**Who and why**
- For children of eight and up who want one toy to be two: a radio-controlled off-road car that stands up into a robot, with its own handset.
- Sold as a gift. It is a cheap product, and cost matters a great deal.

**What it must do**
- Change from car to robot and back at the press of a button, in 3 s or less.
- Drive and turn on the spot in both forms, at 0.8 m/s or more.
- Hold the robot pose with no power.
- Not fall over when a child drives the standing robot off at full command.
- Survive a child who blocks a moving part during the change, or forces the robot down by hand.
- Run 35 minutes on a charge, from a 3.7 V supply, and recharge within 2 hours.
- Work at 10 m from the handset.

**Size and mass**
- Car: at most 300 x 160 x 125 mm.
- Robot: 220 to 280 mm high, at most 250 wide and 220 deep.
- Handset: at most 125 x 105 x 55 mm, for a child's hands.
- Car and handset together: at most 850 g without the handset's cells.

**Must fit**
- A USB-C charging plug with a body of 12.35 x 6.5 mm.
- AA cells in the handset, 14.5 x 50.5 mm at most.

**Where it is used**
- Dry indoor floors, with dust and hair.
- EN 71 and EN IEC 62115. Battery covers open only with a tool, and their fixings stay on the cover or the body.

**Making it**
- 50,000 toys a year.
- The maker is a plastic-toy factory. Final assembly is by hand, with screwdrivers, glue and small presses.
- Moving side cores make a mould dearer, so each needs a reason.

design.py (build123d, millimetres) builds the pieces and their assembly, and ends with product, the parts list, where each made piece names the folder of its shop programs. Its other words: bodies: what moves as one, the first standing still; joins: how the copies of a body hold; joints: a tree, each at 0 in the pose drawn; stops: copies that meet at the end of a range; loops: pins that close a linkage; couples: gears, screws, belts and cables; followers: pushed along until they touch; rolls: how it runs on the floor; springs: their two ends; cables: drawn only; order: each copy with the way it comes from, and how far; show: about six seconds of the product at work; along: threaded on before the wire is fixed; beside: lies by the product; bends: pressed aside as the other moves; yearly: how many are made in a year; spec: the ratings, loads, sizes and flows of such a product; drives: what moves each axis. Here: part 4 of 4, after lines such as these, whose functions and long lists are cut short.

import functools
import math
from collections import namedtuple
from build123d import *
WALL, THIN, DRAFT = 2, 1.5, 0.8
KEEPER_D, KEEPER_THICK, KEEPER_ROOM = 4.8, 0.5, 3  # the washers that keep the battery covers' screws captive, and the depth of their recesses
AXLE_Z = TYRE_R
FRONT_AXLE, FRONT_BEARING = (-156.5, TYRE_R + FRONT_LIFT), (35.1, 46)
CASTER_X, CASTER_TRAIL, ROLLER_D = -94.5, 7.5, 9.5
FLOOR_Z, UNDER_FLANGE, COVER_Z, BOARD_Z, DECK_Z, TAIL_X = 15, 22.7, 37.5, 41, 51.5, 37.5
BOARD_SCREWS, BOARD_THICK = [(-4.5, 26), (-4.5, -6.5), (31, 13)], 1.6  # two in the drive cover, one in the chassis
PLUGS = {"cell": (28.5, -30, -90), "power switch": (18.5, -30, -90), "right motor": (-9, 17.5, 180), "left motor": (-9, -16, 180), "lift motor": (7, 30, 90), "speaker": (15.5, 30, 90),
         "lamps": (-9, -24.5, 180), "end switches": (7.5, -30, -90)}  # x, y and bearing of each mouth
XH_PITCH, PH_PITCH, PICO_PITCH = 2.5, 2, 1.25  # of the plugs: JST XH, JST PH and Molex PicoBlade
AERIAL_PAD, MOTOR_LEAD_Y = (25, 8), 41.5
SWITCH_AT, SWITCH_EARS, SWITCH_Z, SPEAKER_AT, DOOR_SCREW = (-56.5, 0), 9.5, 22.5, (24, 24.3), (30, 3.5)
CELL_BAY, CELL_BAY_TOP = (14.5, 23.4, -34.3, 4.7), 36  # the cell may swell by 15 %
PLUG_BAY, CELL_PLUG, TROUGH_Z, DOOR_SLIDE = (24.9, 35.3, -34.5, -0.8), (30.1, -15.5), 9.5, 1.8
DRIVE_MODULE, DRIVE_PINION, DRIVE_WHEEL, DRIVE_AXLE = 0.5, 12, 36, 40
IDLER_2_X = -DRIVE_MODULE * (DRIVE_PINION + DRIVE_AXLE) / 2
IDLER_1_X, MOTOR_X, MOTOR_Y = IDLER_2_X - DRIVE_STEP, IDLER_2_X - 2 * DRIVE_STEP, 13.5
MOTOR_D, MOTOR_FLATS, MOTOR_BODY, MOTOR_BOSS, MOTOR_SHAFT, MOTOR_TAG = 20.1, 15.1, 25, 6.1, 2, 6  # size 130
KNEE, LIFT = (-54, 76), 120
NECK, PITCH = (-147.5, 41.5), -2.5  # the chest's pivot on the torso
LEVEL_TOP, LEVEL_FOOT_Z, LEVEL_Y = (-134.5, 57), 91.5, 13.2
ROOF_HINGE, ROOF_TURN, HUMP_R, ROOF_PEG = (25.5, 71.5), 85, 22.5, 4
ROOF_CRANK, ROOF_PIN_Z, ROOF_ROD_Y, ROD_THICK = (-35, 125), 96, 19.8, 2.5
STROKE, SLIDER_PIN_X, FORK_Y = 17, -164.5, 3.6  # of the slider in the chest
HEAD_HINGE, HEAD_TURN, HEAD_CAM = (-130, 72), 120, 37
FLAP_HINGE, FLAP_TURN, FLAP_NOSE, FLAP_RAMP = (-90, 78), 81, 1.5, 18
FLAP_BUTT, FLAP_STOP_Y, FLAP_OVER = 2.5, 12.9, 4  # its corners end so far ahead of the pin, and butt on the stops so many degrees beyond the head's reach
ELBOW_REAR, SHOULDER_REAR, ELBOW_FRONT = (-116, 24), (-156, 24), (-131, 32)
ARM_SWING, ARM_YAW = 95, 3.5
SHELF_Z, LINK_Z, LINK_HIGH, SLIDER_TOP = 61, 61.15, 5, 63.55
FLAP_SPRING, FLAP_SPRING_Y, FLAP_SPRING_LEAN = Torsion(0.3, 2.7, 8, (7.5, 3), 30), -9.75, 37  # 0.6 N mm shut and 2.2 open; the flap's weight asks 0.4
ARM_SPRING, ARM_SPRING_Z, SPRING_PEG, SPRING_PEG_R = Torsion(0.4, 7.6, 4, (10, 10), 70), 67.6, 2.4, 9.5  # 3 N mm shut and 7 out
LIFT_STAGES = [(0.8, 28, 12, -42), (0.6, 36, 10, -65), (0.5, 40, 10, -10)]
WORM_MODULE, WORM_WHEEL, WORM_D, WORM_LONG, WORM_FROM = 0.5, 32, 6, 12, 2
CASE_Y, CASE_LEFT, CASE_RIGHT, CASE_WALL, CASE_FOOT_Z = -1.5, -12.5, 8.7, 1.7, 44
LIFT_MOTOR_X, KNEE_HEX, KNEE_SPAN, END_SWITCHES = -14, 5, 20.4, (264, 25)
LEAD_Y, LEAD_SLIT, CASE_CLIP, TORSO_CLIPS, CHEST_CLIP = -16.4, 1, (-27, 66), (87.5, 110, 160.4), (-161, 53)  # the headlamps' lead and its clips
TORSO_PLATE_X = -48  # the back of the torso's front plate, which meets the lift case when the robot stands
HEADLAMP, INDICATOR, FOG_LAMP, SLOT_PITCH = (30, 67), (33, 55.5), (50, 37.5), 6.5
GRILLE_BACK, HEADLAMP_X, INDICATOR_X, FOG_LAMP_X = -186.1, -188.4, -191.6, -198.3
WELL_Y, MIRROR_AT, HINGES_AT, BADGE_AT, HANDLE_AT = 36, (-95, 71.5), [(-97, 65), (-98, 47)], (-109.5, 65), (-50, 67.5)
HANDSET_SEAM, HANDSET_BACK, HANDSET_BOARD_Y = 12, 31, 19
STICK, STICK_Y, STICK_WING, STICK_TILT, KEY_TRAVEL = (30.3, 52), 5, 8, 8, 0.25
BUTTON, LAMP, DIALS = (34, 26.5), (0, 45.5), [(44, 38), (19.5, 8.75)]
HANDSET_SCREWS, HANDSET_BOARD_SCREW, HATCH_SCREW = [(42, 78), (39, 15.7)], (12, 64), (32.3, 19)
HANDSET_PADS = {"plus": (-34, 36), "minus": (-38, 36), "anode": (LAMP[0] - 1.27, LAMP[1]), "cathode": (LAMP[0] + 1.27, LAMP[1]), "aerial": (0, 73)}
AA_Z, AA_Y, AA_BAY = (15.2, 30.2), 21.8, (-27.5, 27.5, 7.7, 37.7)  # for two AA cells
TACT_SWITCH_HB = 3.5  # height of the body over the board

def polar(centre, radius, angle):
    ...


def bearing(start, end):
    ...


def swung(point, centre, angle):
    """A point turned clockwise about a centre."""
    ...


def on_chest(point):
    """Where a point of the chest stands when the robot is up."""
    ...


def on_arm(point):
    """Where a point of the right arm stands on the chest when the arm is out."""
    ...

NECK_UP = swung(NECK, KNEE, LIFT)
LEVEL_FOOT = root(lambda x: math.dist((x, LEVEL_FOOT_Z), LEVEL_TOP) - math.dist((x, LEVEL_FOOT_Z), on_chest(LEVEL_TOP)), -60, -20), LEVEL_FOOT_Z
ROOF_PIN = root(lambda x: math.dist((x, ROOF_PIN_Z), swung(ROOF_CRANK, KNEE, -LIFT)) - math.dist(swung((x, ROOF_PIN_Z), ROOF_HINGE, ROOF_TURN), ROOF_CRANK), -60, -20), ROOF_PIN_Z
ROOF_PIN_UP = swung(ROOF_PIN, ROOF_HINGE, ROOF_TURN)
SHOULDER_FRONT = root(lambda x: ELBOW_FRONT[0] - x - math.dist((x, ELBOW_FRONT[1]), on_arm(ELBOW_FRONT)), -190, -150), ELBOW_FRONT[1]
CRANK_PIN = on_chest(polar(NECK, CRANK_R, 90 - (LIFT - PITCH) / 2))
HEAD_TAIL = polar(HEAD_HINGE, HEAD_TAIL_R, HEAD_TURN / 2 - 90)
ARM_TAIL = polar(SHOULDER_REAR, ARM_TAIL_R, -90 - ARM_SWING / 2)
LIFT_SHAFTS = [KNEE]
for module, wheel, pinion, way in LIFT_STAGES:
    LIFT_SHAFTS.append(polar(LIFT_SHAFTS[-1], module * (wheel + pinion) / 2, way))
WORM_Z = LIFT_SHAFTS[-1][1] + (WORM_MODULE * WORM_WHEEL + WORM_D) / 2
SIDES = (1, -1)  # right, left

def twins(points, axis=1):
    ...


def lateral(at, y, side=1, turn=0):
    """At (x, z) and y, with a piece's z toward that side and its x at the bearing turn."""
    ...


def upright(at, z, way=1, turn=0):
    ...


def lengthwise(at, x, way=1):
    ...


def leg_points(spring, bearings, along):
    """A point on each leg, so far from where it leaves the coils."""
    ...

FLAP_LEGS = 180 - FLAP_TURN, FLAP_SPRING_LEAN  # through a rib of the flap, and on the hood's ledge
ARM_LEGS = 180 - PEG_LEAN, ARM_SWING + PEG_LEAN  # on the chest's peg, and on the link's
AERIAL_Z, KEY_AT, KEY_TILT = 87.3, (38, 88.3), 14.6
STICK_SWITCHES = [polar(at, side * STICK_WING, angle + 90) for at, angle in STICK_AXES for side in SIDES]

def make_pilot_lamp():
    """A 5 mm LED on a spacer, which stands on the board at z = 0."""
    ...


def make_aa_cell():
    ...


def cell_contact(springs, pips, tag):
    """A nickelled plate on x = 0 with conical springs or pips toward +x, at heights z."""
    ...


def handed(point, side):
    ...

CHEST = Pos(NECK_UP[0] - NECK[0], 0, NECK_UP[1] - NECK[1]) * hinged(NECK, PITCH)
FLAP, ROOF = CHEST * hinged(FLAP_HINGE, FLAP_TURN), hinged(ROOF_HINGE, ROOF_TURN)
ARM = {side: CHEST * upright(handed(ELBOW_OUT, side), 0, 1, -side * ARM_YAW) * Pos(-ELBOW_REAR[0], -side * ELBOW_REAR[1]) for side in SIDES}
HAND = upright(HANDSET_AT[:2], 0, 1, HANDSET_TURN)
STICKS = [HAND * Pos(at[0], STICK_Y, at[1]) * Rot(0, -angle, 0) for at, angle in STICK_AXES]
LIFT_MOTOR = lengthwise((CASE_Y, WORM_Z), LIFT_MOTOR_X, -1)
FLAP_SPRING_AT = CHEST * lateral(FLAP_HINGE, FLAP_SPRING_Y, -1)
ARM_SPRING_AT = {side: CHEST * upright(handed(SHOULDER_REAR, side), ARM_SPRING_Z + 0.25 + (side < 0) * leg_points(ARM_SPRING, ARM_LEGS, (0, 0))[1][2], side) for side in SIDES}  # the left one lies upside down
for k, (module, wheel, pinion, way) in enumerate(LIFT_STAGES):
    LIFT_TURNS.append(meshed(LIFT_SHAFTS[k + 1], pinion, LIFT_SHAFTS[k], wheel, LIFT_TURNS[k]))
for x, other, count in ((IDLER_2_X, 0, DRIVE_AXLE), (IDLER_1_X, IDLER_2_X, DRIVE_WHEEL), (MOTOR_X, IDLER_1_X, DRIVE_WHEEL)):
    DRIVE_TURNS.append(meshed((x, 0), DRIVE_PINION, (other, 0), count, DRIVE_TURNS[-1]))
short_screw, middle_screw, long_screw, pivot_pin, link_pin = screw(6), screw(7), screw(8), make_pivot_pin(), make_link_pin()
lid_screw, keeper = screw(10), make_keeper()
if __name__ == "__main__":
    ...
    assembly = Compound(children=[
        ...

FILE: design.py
        HAND * lateral(LAMP, HANDSET_BOARD_Y, -1) * make_pilot_lamp(),  # Pilot lamp-1
        *[HAND * lengthwise((AA_Y, z), -way * (AA_BAY[1] - 3.45), way) * make_aa_cell() for z, way in zip(AA_Z, SIDES)],  # AA cell
        HAND * Pos(AA_BAY[0] - 0.05, AA_Y, AA_Z[0]) * cell_contact([0], [], True),  # Minus contact-1
        HAND * Pos(AA_BAY[0] - 0.05, AA_Y, AA_Z[1]) * cell_contact([], [0], True),  # Plus contact-1
        HAND * upright((AA_BAY[1] + 0.05, AA_Y), AA_Z[0], 1, 180) * cell_contact([AA_Z[1] - AA_Z[0]], [0], False),  # Bridge contact-1
        *[HAND * lateral(at, HANDSET_SEAM + WALL) * long_screw for at in twins(HANDSET_SCREWS, 0)],  # Handset screw
        *[HAND * lateral(at, HANDSET_BOARD_Y, -1) * long_screw for at in twins([HANDSET_BOARD_SCREW], 0)],  # Handset board screw
        *[HAND * lateral(at, HANDSET_BACK + THIN) * lid_screw for at in twins([HATCH_SCREW], 0)],  # Hatch screw
        *[HAND * lateral(at, HANDSET_BACK - KEEPER_ROOM) * keeper for at in twins([HATCH_SCREW], 0)],  # Screw keeper
    ])


# ---------------------------------------------------------------- Product
def made(material, finish, names, **more):
    return {name: {"folder": name.lower().replace(" ", "_"), "material": material, "finish": finish, **more} for name in names}


def bought(what, *names, **more):
    return {name: {"bought": what, **more} for name in names}


def both(*names):
    return [f"{hand} {name}" for name in names for hand in ("Right", "Left")]


def copies(name, *numbers):
    return [f"{name}-{k}" for k in numbers]


def count(name, last):
    return copies(name, *range(1, last + 1))


def single(*names):
    return [f"{name}-1" for name in names]


def point(place, x=0, y=0, z=0):
    return [round(v, 3) for v in (place * Pos(x, y, z)).position]


def direction(place, x=0, y=0, z=0):
    return [round(v, 5) for v in (place * Pos(x, y, z)).position - place.position]


RED, POM, MOTOR = "#c8202a paint", "acetal (POM)", "small brushed DC motor 130, 3.7 V, 13000 rpm, with knurled shaft and 100 nF suppressor"
PIECES = {
    **made("ABS", RED, [*both("side panel", "thigh plate", "forearm"), "Tailgate", "Shin fairing", "Abdomen", "Hood"]),
    **made("ABS", RED, [*both("arm panel"), "Roof shell", "Flap"], inside="black plastic"),
    **made("ABS", "silver paint", [*both("hip guard", "fist", "stick bezel", "grip trim"), "Door handle", "Knee guard", "Crossbar", "Skid guard", "Mask", "Door hinge", "Name plate", "Button"]),
    **made("ABS", "black plastic", [*both("rear arch", "lift case", "thigh", "head half", "fender", "mirror", "seat plate"), "Chassis", "Drive cover", "Battery door", "Rear bumper", "Spare cover", "Shin",
                                    "Switch cover", "Foot", "Torso frame", "Chest frame", "Grille", "Front bumper", "Roof frame", "Handset front", "Handset back", "Handset hatch", "Stick", "Thumb pad", "Aerial", "Shoulder key"]),
    **made("ABS", "chrome", ["Rear rim", "Front rim"]),
    **made("TPE", "black rubber", ["Tyre"]),
    **made("PS", "clear", ["Headlamp lens", "Lamp lens"]),
    **made(POM, "grey plastic", ["Caster fork", "Caster roller"]),
    **made(POM, "black plastic", [*both("rear link"), "Front link", "Roof rod", "Slider"]),
    **made(POM, "white plastic", ["Drive pinion", "Drive gear", "Axle gear", "Worm", "Worm wheel", "Clutch pinion", "Clutch collar", "Second gear", "Third gear", "Knee gear"]),
    **made("steel DC01", "blackened steel", ["Level rod"]),
    **made("cold-heading steel C10C", "nickel", ["Half axle", "Knee shaft", "Pivot pin", "Rod pin", "Clevis pin", "Link pin", "Caster pin", "Roller pin", "Crank pin", "Head pin", "Flap pin", "Neck pin"]),
    **made("spring steel", "steel", ["Clutch spring", "Stick spring"]),
    **made("spring steel", "steel", ["Flap spring", "Arm spring"], flexible=True),
    **made("FR4", "green plastic", ["Main board", "Handset board"]),
    **bought("TAPPING 2.3x8", "Cover screw", "Mounting screw", "Gearbox screw", "Panel screw", "Foot screw", "Thigh screw", "Abdomen screw", "Hood screw", "Bumper screw", "Head screw", "Arm screw",
             "Roof screw", "Handset screw", "Handset board screw"),
    **bought("TAPPING 2.3x10", "Door screw", "Hatch screw"),
    **bought("nylon retaining washer for a screw of 2.3, 4.8 x 0.5", "Screw keeper", material="PA6", finish="white plastic", grams=0.01),
    **bought("TAPPING 2.3x7", "Board screw", "Fairing screw", "Tail screw", "Stick screw"),
    **bought("TAPPING 2.3x6", "Arch screw", "Switch screw", "Guard screw"),
    **bought("washer-head thread-forming screw 2.3 x 8, head 7", "Wheel screw", material="steel", finish="nickel", grams=0.5, threads=[{"male": True, "d": 2.3, "pitch": -1, "from": [0, 0, 0], "to": [0, 0, -8]}]),
    **bought("ISO2338 2x26", "Drive pin"),
    **bought("ISO2338 2x22", "Gear pin"),
    **bought("ISO2338 3x18", "Shoulder pin"),
    **bought(MOTOR, "Motor", material="steel", finish="zinc steel", grams=16.6),
    **bought(MOTOR, "Motor shaft", material="steel", finish="steel", grams=0.3),
    **bought("leaf switch, normally open, 0.5 A", "End switch", material="PA6", finish="black plastic", grams=0.15),
    **bought("leaf switch, normally open, 0.5 A", "End switch blade", material="phosphor bronze", finish="brass", grams=0.03, flexible=True),
    **bought("panel slide switch SPDT, 3 A, ears 19 apart", "Power switch", material="steel", finish="nickel", grams=1.8),
    **bought("panel slide switch SPDT, 3 A, ears 19 apart", "Power switch lever", material="PA6", finish="black plastic", grams=0.1),
    **bought("tactile switch 6 x 6 x 5, surface mount, 1.6 N", "Key switch", material="PA6", finish="black plastic", grams=0.25),
    **bought("tactile switch 6 x 6 x 5, surface mount, 1.6 N", "Key plunger", material=POM, finish="grey plastic", grams=0.034),
    **bought("lithium pouch cell 702035, 3.7 V, 0.35 Ah, 20 C, 7 x 20 x 37, with a protection board that has its thermistor, and a plug", "Lithium cell", material="aluminium", finish="silver paint", grams=9.5),
    **bought("self-adhesive foam pad 28 x 14 x 2", "Cell pad", material="foam", finish="black rubber", grams=0.05),
    **bought("inline battery plug and socket, 2 poles at 2.5 mm, 3 A, keyed", "Cell plug", material="PA6", finish="red plastic", grams=0.7),
    **bought("mylar speaker, 20 mm, 8 ohm, 0.5 W", "Speaker", material="steel", finish="zinc steel", grams=2.4),
    **bought("LED 3", "Headlamp", finish="clear"),
    **bought("red LED of 5 mm on a spacer of 13, 2 V, 10 mA", "Pilot lamp", material="PC", finish="#a01020 plastic", grams=0.5),
    **bought("CELL AA", "AA cell"),
    **{f"{name} contact": {"bought": f"AA battery contact, {kind}", "material": "spring steel", "finish": "nickel", "grams": 0.4}
       for name, kind in (("Minus", "spring with solder tag"), ("Plus", "plate with solder tag"), ("Bridge", "spring and plate"))},
}

X, Y, Z = [1, 0, 0], [0, 1, 0], [0, 0, 1]
HANDS = [(1, "right", 1), (2, "left", -1)]  # copy, name, side
CHEST_X, CHEST_Z, HAND_Y = direction(CHEST, x=1), direction(CHEST, z=1), direction(HAND, y=1)


def across(at, y=0):
    return [at[0], y, at[1]]


def joint(name, on, at, axis, span=None, kind="hinge", moves=None, **more):
    return {"name": name, "type": kind, "on": on, "moves": moves or name, "at": at, "axis": axis, **({"range": span} if span else {}), **more}


def gears(follows, drive, ratio, *between):
    return {"follows": follows, "drive": drive, "ratio": ratio, "between": list(between)}


def joined(how, piece, *others):
    return [[other, piece, how] for other in others]


def hooked(copy, place, spring, bearings, *bodies):
    return {"copy": copy, **{end: [body, point(place, *tip)] for end, body, tip in zip(("from", "to"), bodies, leg_points(spring, bearings, spring.legs))}}


BODIES = {
    "base": ["Chassis-1"],
    "torso": [*single("Torso frame", "Abdomen", *both("thigh", "thigh plate", "hip guard"), "Knee shaft", "Knee gear", "Crank pin"), *count("Thigh screw", 2), *count("Abdomen screw", 2), *copies("Pivot pin", 1, 2)],
    "chest": [*single("Chest frame", "Neck pin", "Hood", "Flap pin", "Grille", "Front bumper", "Skid guard", "Head pin"), *count("Headlamp lens", 2), *count("Headlamp", 2), *count("Lamp lens", 2),
              *count("Hood screw", 4), *count("Bumper screw", 2), *count("Guard screw", 2), *count("Shoulder pin", 4), *count("Clevis pin", 2), "Pivot pin-5", "Flap spring-1", *count("Arm spring", 2)],
    "slider": ["Slider-1"],
    "head": single(*both("head half"), "Mask", "Head screw"),
    "flap": ["Flap-1"],
    "roof": [*single("Roof shell", "Roof frame", *both("seat plate")), *count("Roof screw", 4), *copies("Pivot pin", 3, 4)],
    "third gear": ["Third gear-1"],
    "second gear": ["Second gear-1"],
    "clutch": single("Clutch pinion", "Worm wheel", "Clutch spring", "Clutch collar"),  # in a jam the worm wheel slips on the pinion
    "lift motor": ["Motor shaft-3", "Worm-1"],
    "caster": ["Caster fork-1", "Caster pin-1", "Roller pin-1"],
    "roller": ["Caster roller-1"],
    "power switch": ["Power switch lever-1"],
    **{f"stick key {k}": [f"Key plunger-{k}"] for k in (1, 2, 3, 4)},
}
ROD_TURN = bearing(LEVEL_FOOT, on_chest(LEVEL_TOP)) - bearing(LEVEL_FOOT, LEVEL_TOP) % 360
ROOF_ROD_TURN = LIFT + bearing(ROOF_CRANK, ROOF_PIN_UP) - bearing(swung(ROOF_CRANK, KNEE, -LIFT), ROOF_PIN)
JOINTS = [
    joint("lift", "base", across(KNEE), Y, [-LIFT, 0], moves="torso"),
    joint("neck", "torso", across(NECK_UP), Y, [0, LIFT - PITCH], moves="chest"),
    joint("slider", "chest", point(CHEST, SLIDER_PIN_X, 0, SHELF_Z), CHEST_X, [-STROKE, 0], "slide"),
    joint("head", "chest", point(CHEST, *across(HEAD_HINGE)), Y, [0, HEAD_TURN]),
    joint("flap", "chest", point(CHEST, *across(FLAP_HINGE)), Y, [-FLAP_TURN, FLAP_OVER]),
    joint("roof", "base", across(ROOF_HINGE), Y, [-ROOF_TURN, 0]),
    *(joint(name, "base", across(at), Y) for name, at in zip(("third gear", "second gear", "clutch"), LIFT_SHAFTS[1:])),
    joint("lift motor", "base", point(LIFT_MOTOR), [-1, 0, 0]),
    joint("caster", "base", [CASTER_X, 0, 12], Z),
    joint("roller", "caster", [CASTER_X + CASTER_TRAIL, 0, ROLLER_D / 2], Y),
    joint("power switch", "base", [*SWITCH_AT, SWITCH_Z - 2], Y, [-4, 0], "slide", holds_by=["Power switch lever-1", "Power switch-1"]),
    *(joint(f"stick key {k}", "base", point(HAND, x, HANDSET_BOARD_Y - 4, z), HAND_Y, [0, KEY_TRAVEL], "slide") for k, (x, z) in enumerate(STICK_SWITCHES, 1)),
]
LOOPS = [
    {"between": ["slider", "torso"], "type": "slot", "at": across(CRANK_PIN), "axis": Y, "along": CHEST_Z},
    {"between": ["slider", "head"], "type": "slot", "at": point(CHEST, *across(HEAD_TAIL)), "axis": Y, "along": CHEST_Z},
]
COUPLES = [
    *(gears(follows, drive, -wheel / pinion, *between) for (_, wheel, pinion, _), (follows, drive, *between) in zip(LIFT_STAGES, (
        ("third gear", "lift", "Third gear-1", "Knee gear-1"), ("second gear", "third gear", "Second gear-1", "Third gear-1"), ("clutch", "second gear", "Clutch pinion-1", "Second gear-1")))),
    gears("lift motor", "clutch", WORM_WHEEL, "Worm-1", "Worm wheel-1"),
]
JOINS = [
    *joined("press", "Knee shaft-1", "Knee gear-1", "Torso frame-1"),
    *joined("press", "Torso frame-1", "Crank pin-1", *copies("Pivot pin", 1, 2)),
    *joined("press", "Chest frame-1", "Neck pin-1", "Head pin-1", "Pivot pin-5", *count("Clevis pin", 2)),
    *joined("press", "Caster fork-1", "Caster pin-1", "Roller pin-1"),
    ["Flap pin-1", "Hood-1", "press"], ["Worm-1", "Motor shaft-3", "press"], ["Clutch collar-1", "Clutch pinion-1", "press"],
    *joined("glue", "Shin fairing-1", *count("Shin", 2), "Switch cover-1"),
    *joined("glue", "Grille-1", *count("Headlamp lens", 2), *count("Headlamp", 2), *count("Lamp lens", 2)),
    *joined("glue", "Left lift case-1", *count("End switch", 2)),
    ["Speaker-1", "Chassis-1", "glue"], ["Mask-1", "Left head half-1", "glue"], ["Cell pad-1", "Lithium cell-1", "glue"],
    *joined("glue", "Handset front-1", *single(*both("stick bezel", "grip trim"), "Name plate"), *count("Shoulder key", 2)),
    *joined("glue", "Handset back-1", *single("Minus contact", "Plus contact", "Bridge contact", "Aerial")),
    *joined("solder", "Handset board-1", *count("Key switch", 6), "Pilot lamp-1"),
]
for k, hand, side in HANDS:
    named = lambda *names: [f"{hand.title()} {name}-1" for name in names]
    stick, upward = STICKS[k - 1], [side * v for v in CHEST_Z]
    BODIES |= {
        f"{hand} wheel": [f"Rear rim-{k}", f"Tyre-{k}", f"Half axle-{k}", f"Axle gear-{k}"],
        f"{hand} second idler": [f"Drive gear-{k + 2}"],
        f"{hand} first idler": [f"Drive gear-{k}"],
        f"{hand} motor": [f"Motor shaft-{k}", f"Drive pinion-{k}"],
        f"{hand} level rod": [f"Level rod-{k}"],
        f"{hand} roof rod": [f"Roof rod-{k}"],
        f"{hand} rear link": named("rear link"),
        f"{hand} front link": [f"Front link-{k}"],
        f"{hand} arm": [*named("arm panel", "fender", "forearm", "fist", "mirror"), *copies("Door hinge", 2 * k - 1, 2 * k), f"Lamp lens-{k + 2}", *copies("Arm screw", *range(4 * k - 3, 4 * k + 1)), *copies("Link pin", k, k + 2)],
        f"{hand} front wheel": [f"Front rim-{k}", f"Tyre-{k + 2}", f"Wheel screw-{k}"],
        f"{hand} stick": [f"Stick-{k}", f"Thumb pad-{k}", f"Stick screw-{k}"],
        f"{hand} button": [f"Button-{k}", f"Key plunger-{k + 4}"],  # the button only lies on the plunger, with 0.3 of play
    }
    JOINTS += [
        *(joint(f"{hand} {name}", "base", [x, side * 10, AXLE_Z], Y) for name, x in (("wheel", 0), ("second idler", IDLER_2_X), ("first idler", IDLER_1_X), ("motor", MOTOR_X))),
        joint(f"{hand} level rod", "base", across(LEVEL_FOOT, side * (LEVEL_Y + 1)), Y, [ROD_TURN, 0]),
        joint(f"{hand} roof rod", "torso", across(ROOF_CRANK, side * (ROOF_ROD_Y + 1)), Y, [0, ROOF_ROD_TURN]),
        joint(f"{hand} rear link", "chest", point(CHEST, *handed(SHOULDER_REAR, side), LINK_Z + 2), upward, [-ARM_SWING, 0]),
        joint(f"{hand} front link", "chest", point(CHEST, *handed(SHOULDER_FRONT, side), LINK_Z + 2), upward, [-bearing(SHOULDER_FRONT, on_arm(ELBOW_FRONT)), 0]),
        joint(f"{hand} arm", f"{hand} rear link", point(ARM[side], *handed(ELBOW_REAR, side), LINK_Z + 2), upward, [0, ARM_SWING + ARM_YAW]),
        joint(f"{hand} front wheel", f"{hand} arm", point(ARM[side], *across(FRONT_AXLE, side * (WELL_Y + 1))), direction(ARM[side], y=1)),
        joint(f"{hand} stick", "base", point(stick), direction(stick, x=1), [-STICK_TILT, STICK_TILT]),
        joint(f"{hand} button", "base", point(HAND, side * BUTTON[0], 1, BUTTON[1]), HAND_Y, [0, KEY_TRAVEL], "slide", holds_by="hand"),
    ]
    LOOPS += [
        {"between": [f"{hand} level rod", "chest"], "at": across(on_chest(LEVEL_TOP), side * (LEVEL_Y + 1)), "axis": Y},
        {"between": [f"{hand} roof rod", "roof"], "at": across(ROOF_PIN_UP, side * (ROOF_ROD_Y + 1)), "axis": Y},
        {"between": ["slider", f"{hand} rear link"], "type": "slot", "at": point(CHEST, ARM_TAIL[0] + STROKE, side * ARM_TAIL[1], LINK_Z + 1), "axis": CHEST_Z, "along": Y},
        {"between": [f"{hand} front link", f"{hand} arm"], "at": point(ARM[side], *handed(ELBOW_FRONT, side), LINK_Z + 2), "axis": CHEST_Z},
    ]
    COUPLES += [
        gears(f"{hand} second idler", f"{hand} wheel", -DRIVE_AXLE / DRIVE_PINION, f"Drive gear-{k + 2}", f"Axle gear-{k}"),
        gears(f"{hand} first idler", f"{hand} second idler", -DRIVE_WHEEL / DRIVE_PINION, f"Drive gear-{k}", f"Drive gear-{k + 2}"),
        gears(f"{hand} motor", f"{hand} first idler", -DRIVE_WHEEL / DRIVE_PINION, f"Drive pinion-{k}", f"Drive gear-{k}"),
    ]
    JOINS += [
        *joined("press", f"Half axle-{k}", f"Rear rim-{k}", f"Axle gear-{k}"),
        [f"Tyre-{k}", f"Rear rim-{k}", "press"], [f"Tyre-{k + 2}", f"Front rim-{k}", "press"], [f"Drive pinion-{k}", f"Motor shaft-{k}", "press"],
        [f"Rod pin-{k}", *named("lift case"), "press"], [f"Pivot pin-{k + 2}", *named("seat plate"), "press"],
        *joined("press", *named("arm panel"), *copies("Link pin", k, k + 2)),
        *joined("glue", *named("arm panel"), *named("mirror"), *copies("Door hinge", 2 * k - 1, 2 * k)),
        *joined("glue", "Torso frame-1", *named("thigh plate")),
        [*named("hip guard", "thigh"), "glue"], [f"Lamp lens-{k + 2}", *named("fender"), "glue"],
        [f"Door handle-{k}", *named("side panel"), "glue"], [f"Knee guard-{k}", f"Shin-{k}", "glue"],
    ]


def put(names, way=None, travel=30, sign=1):
    """A step of assembly: the copies come from that way."""
    return {"put": names if isinstance(names, list) else [names], **({"from": [sign * v for v in way], "travel": travel} if way else {})}


def fit(name, steps, way, travel, sign=1):
    """A group that is built aside and then put in."""
    return [{"group": name, "steps": steps}, put(f"@{name}", way, travel, sign)]


def each(name, way, travel, inward=False):
    """The right and the left copy, each from its own side."""
    return [put(name(k, hand), way, travel, -side if inward else side) for k, hand, side in HANDS]


def motor_steps(k, gear, way, sign):
    return [put([f"Motor-{k}", f"Motor shaft-{k}"]), put(gear, way, 12, sign)]


def drive_steps(k, hand, side):
    return [put(f"Axle gear-{k}", Y, 20, side), put(f"Drive gear-{k + 2}", Y, 20, side), put(f"Drive gear-{k}", Y, 20, side), *fit(f"{hand} motor", motor_steps(k, f"Drive pinion-{k}", Y, -side), Y, 15, side)]


def arm_steps(k, hand, side):
    out, name = direction(ARM[side], y=side), lambda piece: f"{hand.title()} {piece}-1"
    screws = copies("Arm screw", *range(4 * k - 3, 4 * k + 1))
    return [put(name("arm panel")), put(name("forearm"), out, 20, -1), put(screws[2], out, 30), put(name("fist"), out, 20, -1), put(name("fender"), out, 30), put([screws[0], screws[1], screws[3]], out, 40, -1),
            put([name("mirror"), *copies("Door hinge", 2 * k - 1, 2 * k)], out, 15), put(f"Lamp lens-{k + 2}", direction(ARM[side], x=-1), 10),
            *fit(f"{hand} front wheel", [put(f"Front rim-{k}"), put(f"Tyre-{k + 2}", out, 25)], out, 35), put(f"Wheel screw-{k}", out, 30, -1)]


GEARBOX = [
    put("Left lift case-1"), put(count("Gear pin", 3), Y, 25), put("Knee gear-1", Y, 30), put(["End switch-1", "End switch blade-1"], Y, 20), put(["End switch-2", "End switch blade-2"], Y, 20), put("Third gear-1", Y, 25),
    *fit("clutch", [put("Clutch pinion-1"), put("Worm wheel-1", Y, 15, -1), put("Clutch spring-1", Y, 12, -1), put("Clutch collar-1", Y, 5, -1)], Y, 25),
    *fit("lift motor", motor_steps(3, "Worm-1", X, -1), Y, 25), put("Second gear-1", Y, 25), put("Right lift case-1", Y, 20), put(count("Gearbox screw", 3), Y, 25),
]
TORSO = [put("Torso frame-1"), put("Crank pin-1", Y, 45), put("Abdomen-1", X, 30, -1), put(count("Abdomen screw", 2), X, 40)]
THIGHS = [put(single(*both("thigh")), X, 25, -1), put(count("Thigh screw", 2), X, 90), *each(lambda k, hand: f"{hand.title()} thigh plate-1", Y, 30), put(single(*both("hip guard")), X, 35, -1)]
HEAD = [put("Left head half-1"), put("Mask-1", CHEST_X, 12, -1), put("Right head half-1", Y, 20), put("Head screw-1", Y, 25)]
CHEST_STEPS = [
    put("Chest frame-1"), put("Slider-1", CHEST_Z, 40), put([*single(*both("rear link")), *count("Front link", 2)], CHEST_Z, 20), put([*count("Shoulder pin", 4), "Pivot pin-5"], CHEST_Z, 25),
    put(count("Arm spring", 2), CHEST_Z, 15),
    *fit("grille", [put("Grille-1"), put([*count("Headlamp lens", 2), *count("Lamp lens", 2)], CHEST_X, 15, -1), put(count("Headlamp", 2), CHEST_X, 20)], CHEST_X, 30, -1),
    put("Hood-1", CHEST_Z, 30), put(count("Hood screw", 4), CHEST_Z, 35, -1),
    *fit("bumper", [put("Front bumper-1"), put("Skid guard-1", CHEST_Z, 10, -1), put(count("Guard screw", 2), CHEST_Z, 15, -1)], CHEST_Z, 25, -1), put(count("Bumper screw", 2), CHEST_Z, 25, -1),
    {"group": "head", "steps": HEAD}, {"put": ["@head"], "path": [[v * far for v in way] for way, far in ((CHEST_Z, 2.8), (CHEST_X, 7), (CHEST_Z, 30))]},
    put("Head pin-1", Y, 80), *fit("flap", [put("Flap-1"), put("Flap spring-1", direction(FLAP, x=1), 12)], CHEST_Z, 20), put("Flap pin-1", Y, 90),
]
ROOF_UP = direction(ROOF, z=1)
ROOF_STEPS = [
    put("Roof shell-1"), put("Roof frame-1", ROOF_UP, 35, -1),
    *(step for k, hand, side in HANDS for step in fit(f"{hand} seat", [put(f"{hand.title()} seat plate-1"), put(f"Roof rod-{k}", Y, 10, -side), put(f"Pivot pin-{k + 2}", Y, 12, -side)], ROOF_UP, 45, -1)),
    put(count("Roof screw", 4), ROOF_UP, 60, -1),
]
HANDSET_BACK_STEPS = [
    put("Handset back-1"), put(single("Minus contact", "Plus contact", "Bridge contact"), HAND_Y, 25),
    *fit("handset board", [put("Handset board-1"), *(put([f"Key switch-{k}", f"Key plunger-{k}"], HAND_Y, 8, -1) for k in range(1, 7)), put("Pilot lamp-1", HAND_Y, 8, -1)], HAND_Y, 20, -1),
    put(count("Handset board screw", 2), HAND_Y, 25, -1), put("Aerial-1", HAND_Y, 10, -1),
]
HANDSET_STEPS = [
    put("Handset front-1"), put(single(*both("stick bezel", "grip trim"), "Name plate"), HAND_Y, 10, -1), put([*count("Stick", 2), *count("Button", 2), *count("Shoulder key", 2)], HAND_Y, 25),
    put(count("Thumb pad", 2), HAND_Y, 10, -1), put(count("Stick screw", 2), HAND_Y, 15, -1), put(count("Stick spring", 4), HAND_Y, 12),
    *fit("handset back", HANDSET_BACK_STEPS, HAND_Y, 20), put(count("Handset screw", 4), HAND_Y, 30), put([*count("AA cell", 2), *copies("Screw keeper", 2, 3)], HAND_Y, 20),
    put("Handset hatch-1", HAND_Y, 8), put(count("Hatch screw", 2), HAND_Y, 12),
]

ORDER = [
    put("Chassis-1"), put("Speaker-1", Z, 25), put(["Power switch-1", "Power switch lever-1"], Z, 25), put(count("Switch screw", 2), Z, 25),
    *fit("wheel drives", [put(count("Drive pin", 2)), *drive_steps(*HANDS[0]), *drive_steps(*HANDS[1])], Z, 30),
    put("Drive cover-1", Z, 20), put(count("Cover screw", 5), Z, 20), put("Main board-1", Z, 10), put(count("Board screw", 3), Z, 12),
    *fit("gearbox", GEARBOX, Z, 20), put(count("Mounting screw", 4), Z, 60), *each(lambda k, hand: f"Level rod-{k}", Y, 10), *each(lambda k, hand: f"Rod pin-{k}", Y, 12),
    put(count("Foot", 2), Z, 25, -1), put(count("Foot screw", 2), Z, 30),
    *fit("caster", [put("Caster fork-1"), put("Caster roller-1", Z, 12, -1), put("Roller pin-1", Y, 12)], Z, 12, -1), put("Caster pin-1", Z, 25),
    *fit("torso", TORSO, X, 70, -1), put("Knee shaft-1", Y, 80), *THIGHS,
    *fit("shins", [put("Shin fairing-1"), put([*count("Shin", 2), "Switch cover-1"], X, 25, -1), put(count("Knee guard", 2), X, 25, -1)], X, 55, -1), put("Crossbar-1", X, 20, -1), put(count("Fairing screw", 4), Z, 30, -1),
    *fit("tail", [put("Tailgate-1"), put("Spare cover-1", X, 15), put("Tail screw-3", X, 55, -1)], X, 55), put(copies("Panel screw", 5, 6), Z, 30, -1),
    *fit("roof", ROOF_STEPS, Z, 130), *each(lambda k, hand: f"Pivot pin-{k}", Y, 45),
    *(step for k, hand, side in HANDS for step in fit(f"{hand} side", [put(f"{hand.title()} side panel-1"), put(f"Door handle-{k}", Y, 8, side), put(f"{hand.title()} rear arch-1", [-0.15, 0, -1], 75),
                                                                      put(copies("Arch screw", 2 * k - 1, 2 * k), Y, 15, -side)], Y, 30, side)),
    put(count("Panel screw", 4), Z, 30, -1), put(copies("Tail screw", 4, 5), X, 40), put("Rear bumper-1", X, 35), put(count("Tail screw", 2), X, 30),
    *(step for k, hand, side in HANDS for step in fit(f"{hand} wheel", [put(f"Rear rim-{k}"), put(f"Tyre-{k}", Y, 25, side), put(f"Half axle-{k}", Y, 25, -side)], Y, 60, side)),
    *fit("chest", CHEST_STEPS, CHEST_Z, 50), put("Neck pin-1", Y, 70), *each(lambda k, hand: f"Clevis pin-{k}", Y, 60),
    *(step for k, hand, side in HANDS for step in fit(f"{hand} arm", arm_steps(k, hand, side), Y, 40, side)), put(count("Link pin", 4), CHEST_Z, 60),
    *fit("cell", [put("Lithium cell-1"), put("Cell pad-1", X, 10)], Z, 30, -1), put(["Cell plug-1", "Screw keeper-1"], Z, 15, -1),
    {"put": ["Battery door-1"], "path": [[0, DOOR_SLIDE, 0], [0, 0, -20]]}, put("Door screw-1", Z, 20, -1),
    *fit("handset", HANDSET_STEPS, Z, 30),
]


def lead(colour, *way, place=Location()):
    """A thin-walled wire of 26 AWG through points (x, y, z) on the base, or (x, y, z, body)."""
    spots = [Vector(point(CHEST if p[3:] == ("chest",) else place, *p[:3])) for p in way]
    heading = lambda k: ((spots[min(k + 1, len(way) - 1)] - spots[k]).normalized() if k < len(way) - 1 else Vector()) + ((spots[k] - spots[k - 1]).normalized() if k else Vector())
    return {"d": 0.9, "finish": f"{colour} plastic", "through": [[(*p, "base")[3], [round(v, 2) for v in spots[k]], [round(v, 3) for v in heading(k).normalized()]] for k, p in enumerate(way)]}


def twin_lead(plug, way, apart, *ends, pins=(-1, 1)):
    """A red and a black wire from a plug of the main board along the way, apart from each other, to their terminals."""
    x, y, mouth = PLUGS[plug]
    pin = lambda k, out: (*polar(polar((x, y), k, mouth + 90), out, mouth), BOARD_Z + BOARD_THICK + 2.5)
    return [lead(colour, pin(k, -1), pin(k, 1.5), *((*(c + side * d for c, d in zip(p, apart)), *p[3:]) for p in way), *end) for colour, k, side, end in zip(("red", "black"), pins, SIDES, ends)]


# Supply: the lithium cell, 3.7 V, goes by the plug behind its door to the main board's plug "cell", through the resettable fuse F1 (2 A) and the power switch to the rail VM, 2 A at most.
# These plugs (JST RCY and XH), the switch and the 26 AWG leads bear 3 A. VM feeds the controller U2; U1 makes 3 V, 15 mA, for the radio. The two white wires are aerials, and end free.
# Charging: 5 V from the USB-C socket in the tailgate; U5 gives the cell 0.26 A, in its place and with the toy switched off.
# On VM, each by the plug of its name: right and left motor (bridges of U3), 0.25 A running, and lift motor (U4), 0.55 A; the speaker (Q2), 0.2 A; the headlamps (Q1), 15 mA.
# Only the three motors share a plug, a JST PH of 2 ways. The speaker has a PH of 3, the end switches a PH of 4, the headlamps a PicoBlade of 2, the cell an XH of 2 and the power switch an XH of 3.
# A bare motor would stall at 1.9 A. The bridges chop at 0.15 V across their sense resistors: 0.5 A for a wheel, which is 0.016 N m where the standing robot would rear at 0.02,
# and 0.75 A for the lift, 0.4 N m. U2 ramps the wheels up over 0.4 s, lets them coast to a stop before they reverse, and shuts a lift off that runs for 5 s.
# The end switches are inputs of U2, which runs the lift on for 0.15 s after one closes, so that the torso seats on its stop.
# Handset: two AA cells, 3 V and 20 mA, straight to its board, which sleeps until a key is pressed; its keys and pilot lamp are on the board. There are no brakes, encoders or stop button.
TAGS_Y, TAGS_X = MOTOR_Y + MOTOR_BODY + 3, LIFT_MOTOR_X + MOTOR_BODY + 3
# The headlamps' lead hangs in a bight between the clips on each side of a joint: 51 long at the knee, where the fold asks 44, and 41 at the neck, where it asks 34.
LAMP_WAY = [(-17, -24.5, 46), (-21, -21, 55), (CASE_CLIP[0] + 3.5, LEAD_Y, CASE_CLIP[1] - 1), (CASE_CLIP[0], LEAD_Y, CASE_CLIP[1]), (-33, LEAD_Y, 62), (-41, LEAD_Y, 56.5), (-47, LEAD_Y, 61), (-46.5, LEAD_Y, 72),
            *((TORSO_PLATE_X + 1.4, LEAD_Y, z, "torso") for z in sorted((*TORSO_CLIPS, 155))), (-42, LEAD_Y, 166, "torso"), (-34, LEAD_Y, 173, "torso"), (-150, LEAD_Y, 51, "chest"), (CHEST_CLIP[0], LEAD_Y, CHEST_CLIP[1], "chest"),
            (-170, -19, 54.5, "chest"), (-177.5, -22.5, 57, "chest"), (-180.5, -27, 60.5, "chest")]
CABLES = [
    *twin_lead("cell", [(28.5, -34.3, 41.5), (28, -32, 36), (28, -31, 27), (29.5, -28, 22.5), (30, -14, 22), (30, -5, 21.5)], (0.5, 0, 0),
               *([(CELL_PLUG[0] + side * 1.25, -2.2, 17), (CELL_PLUG[0] + side * 1.25, CELL_PLUG[1] + 12, TROUGH_Z + 2)] for side in SIDES), pins=(1.25, -1.25)),
    *(lead(colour, (CELL_BAY[1] - 1.7, -30, z), (26.5, -29.8, z), (CELL_PLUG[0] + side * 1.25, -29, 16), (CELL_PLUG[0] + side * 1.25, CELL_PLUG[1] - 12, TROUGH_Z + 2)) for colour, side, z in (("red", 1, 20.5), ("black", -1, 19))),
    *twin_lead("power switch", [(14.5, -35.3, 43), (0, -35, 41), (-25, -33.5, 40.5), (-46, -24, 40.5), (-54, -14, 39)], (0, 0, 0.5), [(-56.5, -2, 34), (-56.5, 0, 28.5)], [(-56.5, -5.5, 33.5), (-56.5, -4, 28.5)], pins=(-XH_PITCH, XH_PITCH)),
    *(wire for k, hand, side in HANDS for wire in twin_lead(
        f"{hand} motor", [(-16, side * 21, 43), (-33, side * 30, 42.5), (-48, side * 40, 40.5), (-53.5, side * MOTOR_LEAD_Y, 33), (-52, side * MOTOR_LEAD_Y, 26.5), (-48, side * MOTOR_LEAD_Y, 26)], (0, 0.5, 0),
        [(MOTOR_X - MOTOR_TAG, side * TAGS_Y, AXLE_Z + 1)], [(-40, side * 42.3, 28), (MOTOR_X + MOTOR_TAG, side * TAGS_Y, AXLE_Z + 1)])),
    *twin_lead("lift motor", [(3, 35.3, 46.8), (-1, 31, 48.5), (6, 17, 48.6), (21, 7, 48.3), (22, CASE_Y + 0.5, 50), (19, CASE_Y, 53)], (0.5, 0, 0.3),
               [(15.3, CASE_Y, 57.5), (14.5, CASE_Y, 62), (TAGS_X, CASE_Y, WORM_Z + MOTOR_TAG)], [(TAGS_X, CASE_Y, WORM_Z - MOTOR_TAG)]),
    *twin_lead("speaker", [(18, 34.8, 41.5), (22, 33.5, 30), (24, 31.5, 23)], (1, 0, 0), [(26, 30, 20)], [(22, 30, 20)], pins=(-PH_PITCH, PH_PITCH)),
    *twin_lead("end switches", [(0, -34, 44), (-22, -31.5, 43), (-46, -23, 43), (-56, -14, 42.5), (-58, -4, 45.5), (-57.5, CASE_Y, 51.5)], (0, 0.5, 0.3), [(-56, -1.5, 56.6)], [(-56, -2.8, 56.6)], pins=(-3, -1)),
    *twin_lead("end switches", [(4, -35.5, 47), (-8, -32, 47.8), (-15, -27, 51), (-19, -17, 64), (-24, -14, 75), (-27, -6, 82), (-32, CASE_Y, 83.6)], (0, 0.4, 0.4), [(-36.3, -1.5, 84.2)], [(-36.3, -2.8, 84.2)], pins=(1, 3)),
    *twin_lead("lamps", LAMP_WAY, (0.45, 0, 0.3), *([(HEADLAMP_X + 6.5, -HEADLAMP[0], HEADLAMP[1] - side * 1.25, "chest")] for side in SIDES), pins=(-PICO_PITCH / 2, PICO_PITCH / 2)),
    *(lead(colour, *((x, y, HEADLAMP[1] - side * 1.25, "chest") for x, y in ((HEADLAMP_X + 6.5, HEADLAMP[0]), (-183.8, 20), (-184.3, 0), (-183.8, -20), (HEADLAMP_X + 6.5, -HEADLAMP[0])))) for colour, side in (("red", 1), ("black", -1))),
    lead("white", (*AERIAL_PAD, BOARD_Z + BOARD_THICK), (26.5, 7, 46.5), (32, 1, 47.5), (33.5, -17, 47.5)),
    *(lead(colour, *way, (HANDSET_PADS[pad_][0], 15, HANDSET_PADS[pad_][1]), (HANDSET_PADS[pad_][0], HANDSET_BOARD_Y, HANDSET_PADS[pad_][1]), place=HAND) for colour, pad_, way in (
        ("red", "plus", [(-27.3, 11.3, AA_Z[1]), (-30.5, 9.5, 33.5)]), ("black", "minus", [(-27.3, 11.3, AA_Z[0]), (-32, 9, 17.5), (-40, 10, 23), (-40, 11, 32)]),
        ("white", "aerial", [(0, HANDSET_SEAM, AERIAL_Z + 3.5), (0, HANDSET_SEAM, 82), (0, 12.5, 76.5)]))),
]

product = {
    "name": "Radio-controlled transforming car robot",
    "yearly": 50000,
    "pieces": PIECES,
    "bodies": BODIES,
    "joins": JOINS,
    "joints": JOINTS,
    "loops": LOOPS,
    "couples": COUPLES,
    "followers": [{"joint": "flap", "between": ["Flap-1", "Right head half-1"], "toward": -1},
                  *({"joint": f"stick key {k}", "between": [f"Key plunger-{k}", f"Stick-{(k + 1) // 2}"], "toward": -1} for k in (1, 2, 3, 4))],
    "bends": [[f"End switch blade-{k}", "Knee gear-1"] for k in (1, 2)],
    "stops": [{"joint": "lift", "at": 0, "between": ["Torso frame-1", "Left lift case-1"]}, {"joint": "lift", "at": -LIFT, "between": ["Torso frame-1", "Right lift case-1"]},
              {"joint": "flap", "at": FLAP_OVER, "between": ["Flap-1", "Hood-1"]},
              *({"joint": f"{hand} rear link", "at": -ARM_SWING, "between": [f"{hand.title()} rear link-1", "Chest frame-1"]} for k, hand, side in HANDS),
              *({"joint": f"{hand} stick", "at": sign * STICK_TILT, "between": [f"Stick-{k}", f"Key plunger-{2 * k - (sign < 0)}"]} for k, hand, side in HANDS for sign in SIDES)],
    "springs": [hooked("Flap spring-1", FLAP_SPRING_AT, FLAP_SPRING, FLAP_LEGS, "flap", "chest"),
                *(hooked(f"Arm spring-{k}", ARM_SPRING_AT[side], ARM_SPRING, ARM_LEGS, "chest", f"{hand} rear link") for k, hand, side in HANDS),
                *({"copy": f"Stick spring-{k + 1}", "from": [f"{HANDS[k // 2][1]} stick", point(HAND, x, STICK_Y + 1.5, z)], "to": ["base", point(HAND, x, HANDSET_BOARD_Y - TACT_SWITCH_HB, z)]}
                  for k, (x, z) in enumerate(STICK_SWITCHES))],
    "rolls": {"along": [-1, 0, 0], "wheels": [["right wheel", "Tyre-1"], ["left wheel", "Tyre-2"], ["roller", "Caster roller-1"]]},
    "drives": [
        {"joint": "lift", "by": ["Motor-3", "Motor shaft-3"], "rated": 0.3, "peak": 0.4, "speed": 50},  # the peaks are what the bridges' current limits leave
        *({"joint": f"{hand} wheel", "by": [f"Motor-{k}", f"Motor shaft-{k}"], "rated": 0.016, "peak": 0.016, "speed": 2100} for k, hand, side in HANDS),
    ],
    "cables": CABLES,
    "beside": single("Handset front", "Handset back"),
    "order": ORDER,
    "show": [{"light": True, "seconds": 0.3}, {"move": {"lift": -LIFT}, "seconds": 2.4}, {"move": {"roll": 150}, "seconds": 0.8}, {"move": {"lift": 0}, "seconds": 2.4}, {"move": {"roll": 0}, "seconds": 0.8}],
    "spec": {"grams": 755, "volts": 3.7, "run_hours": 0.58},
}
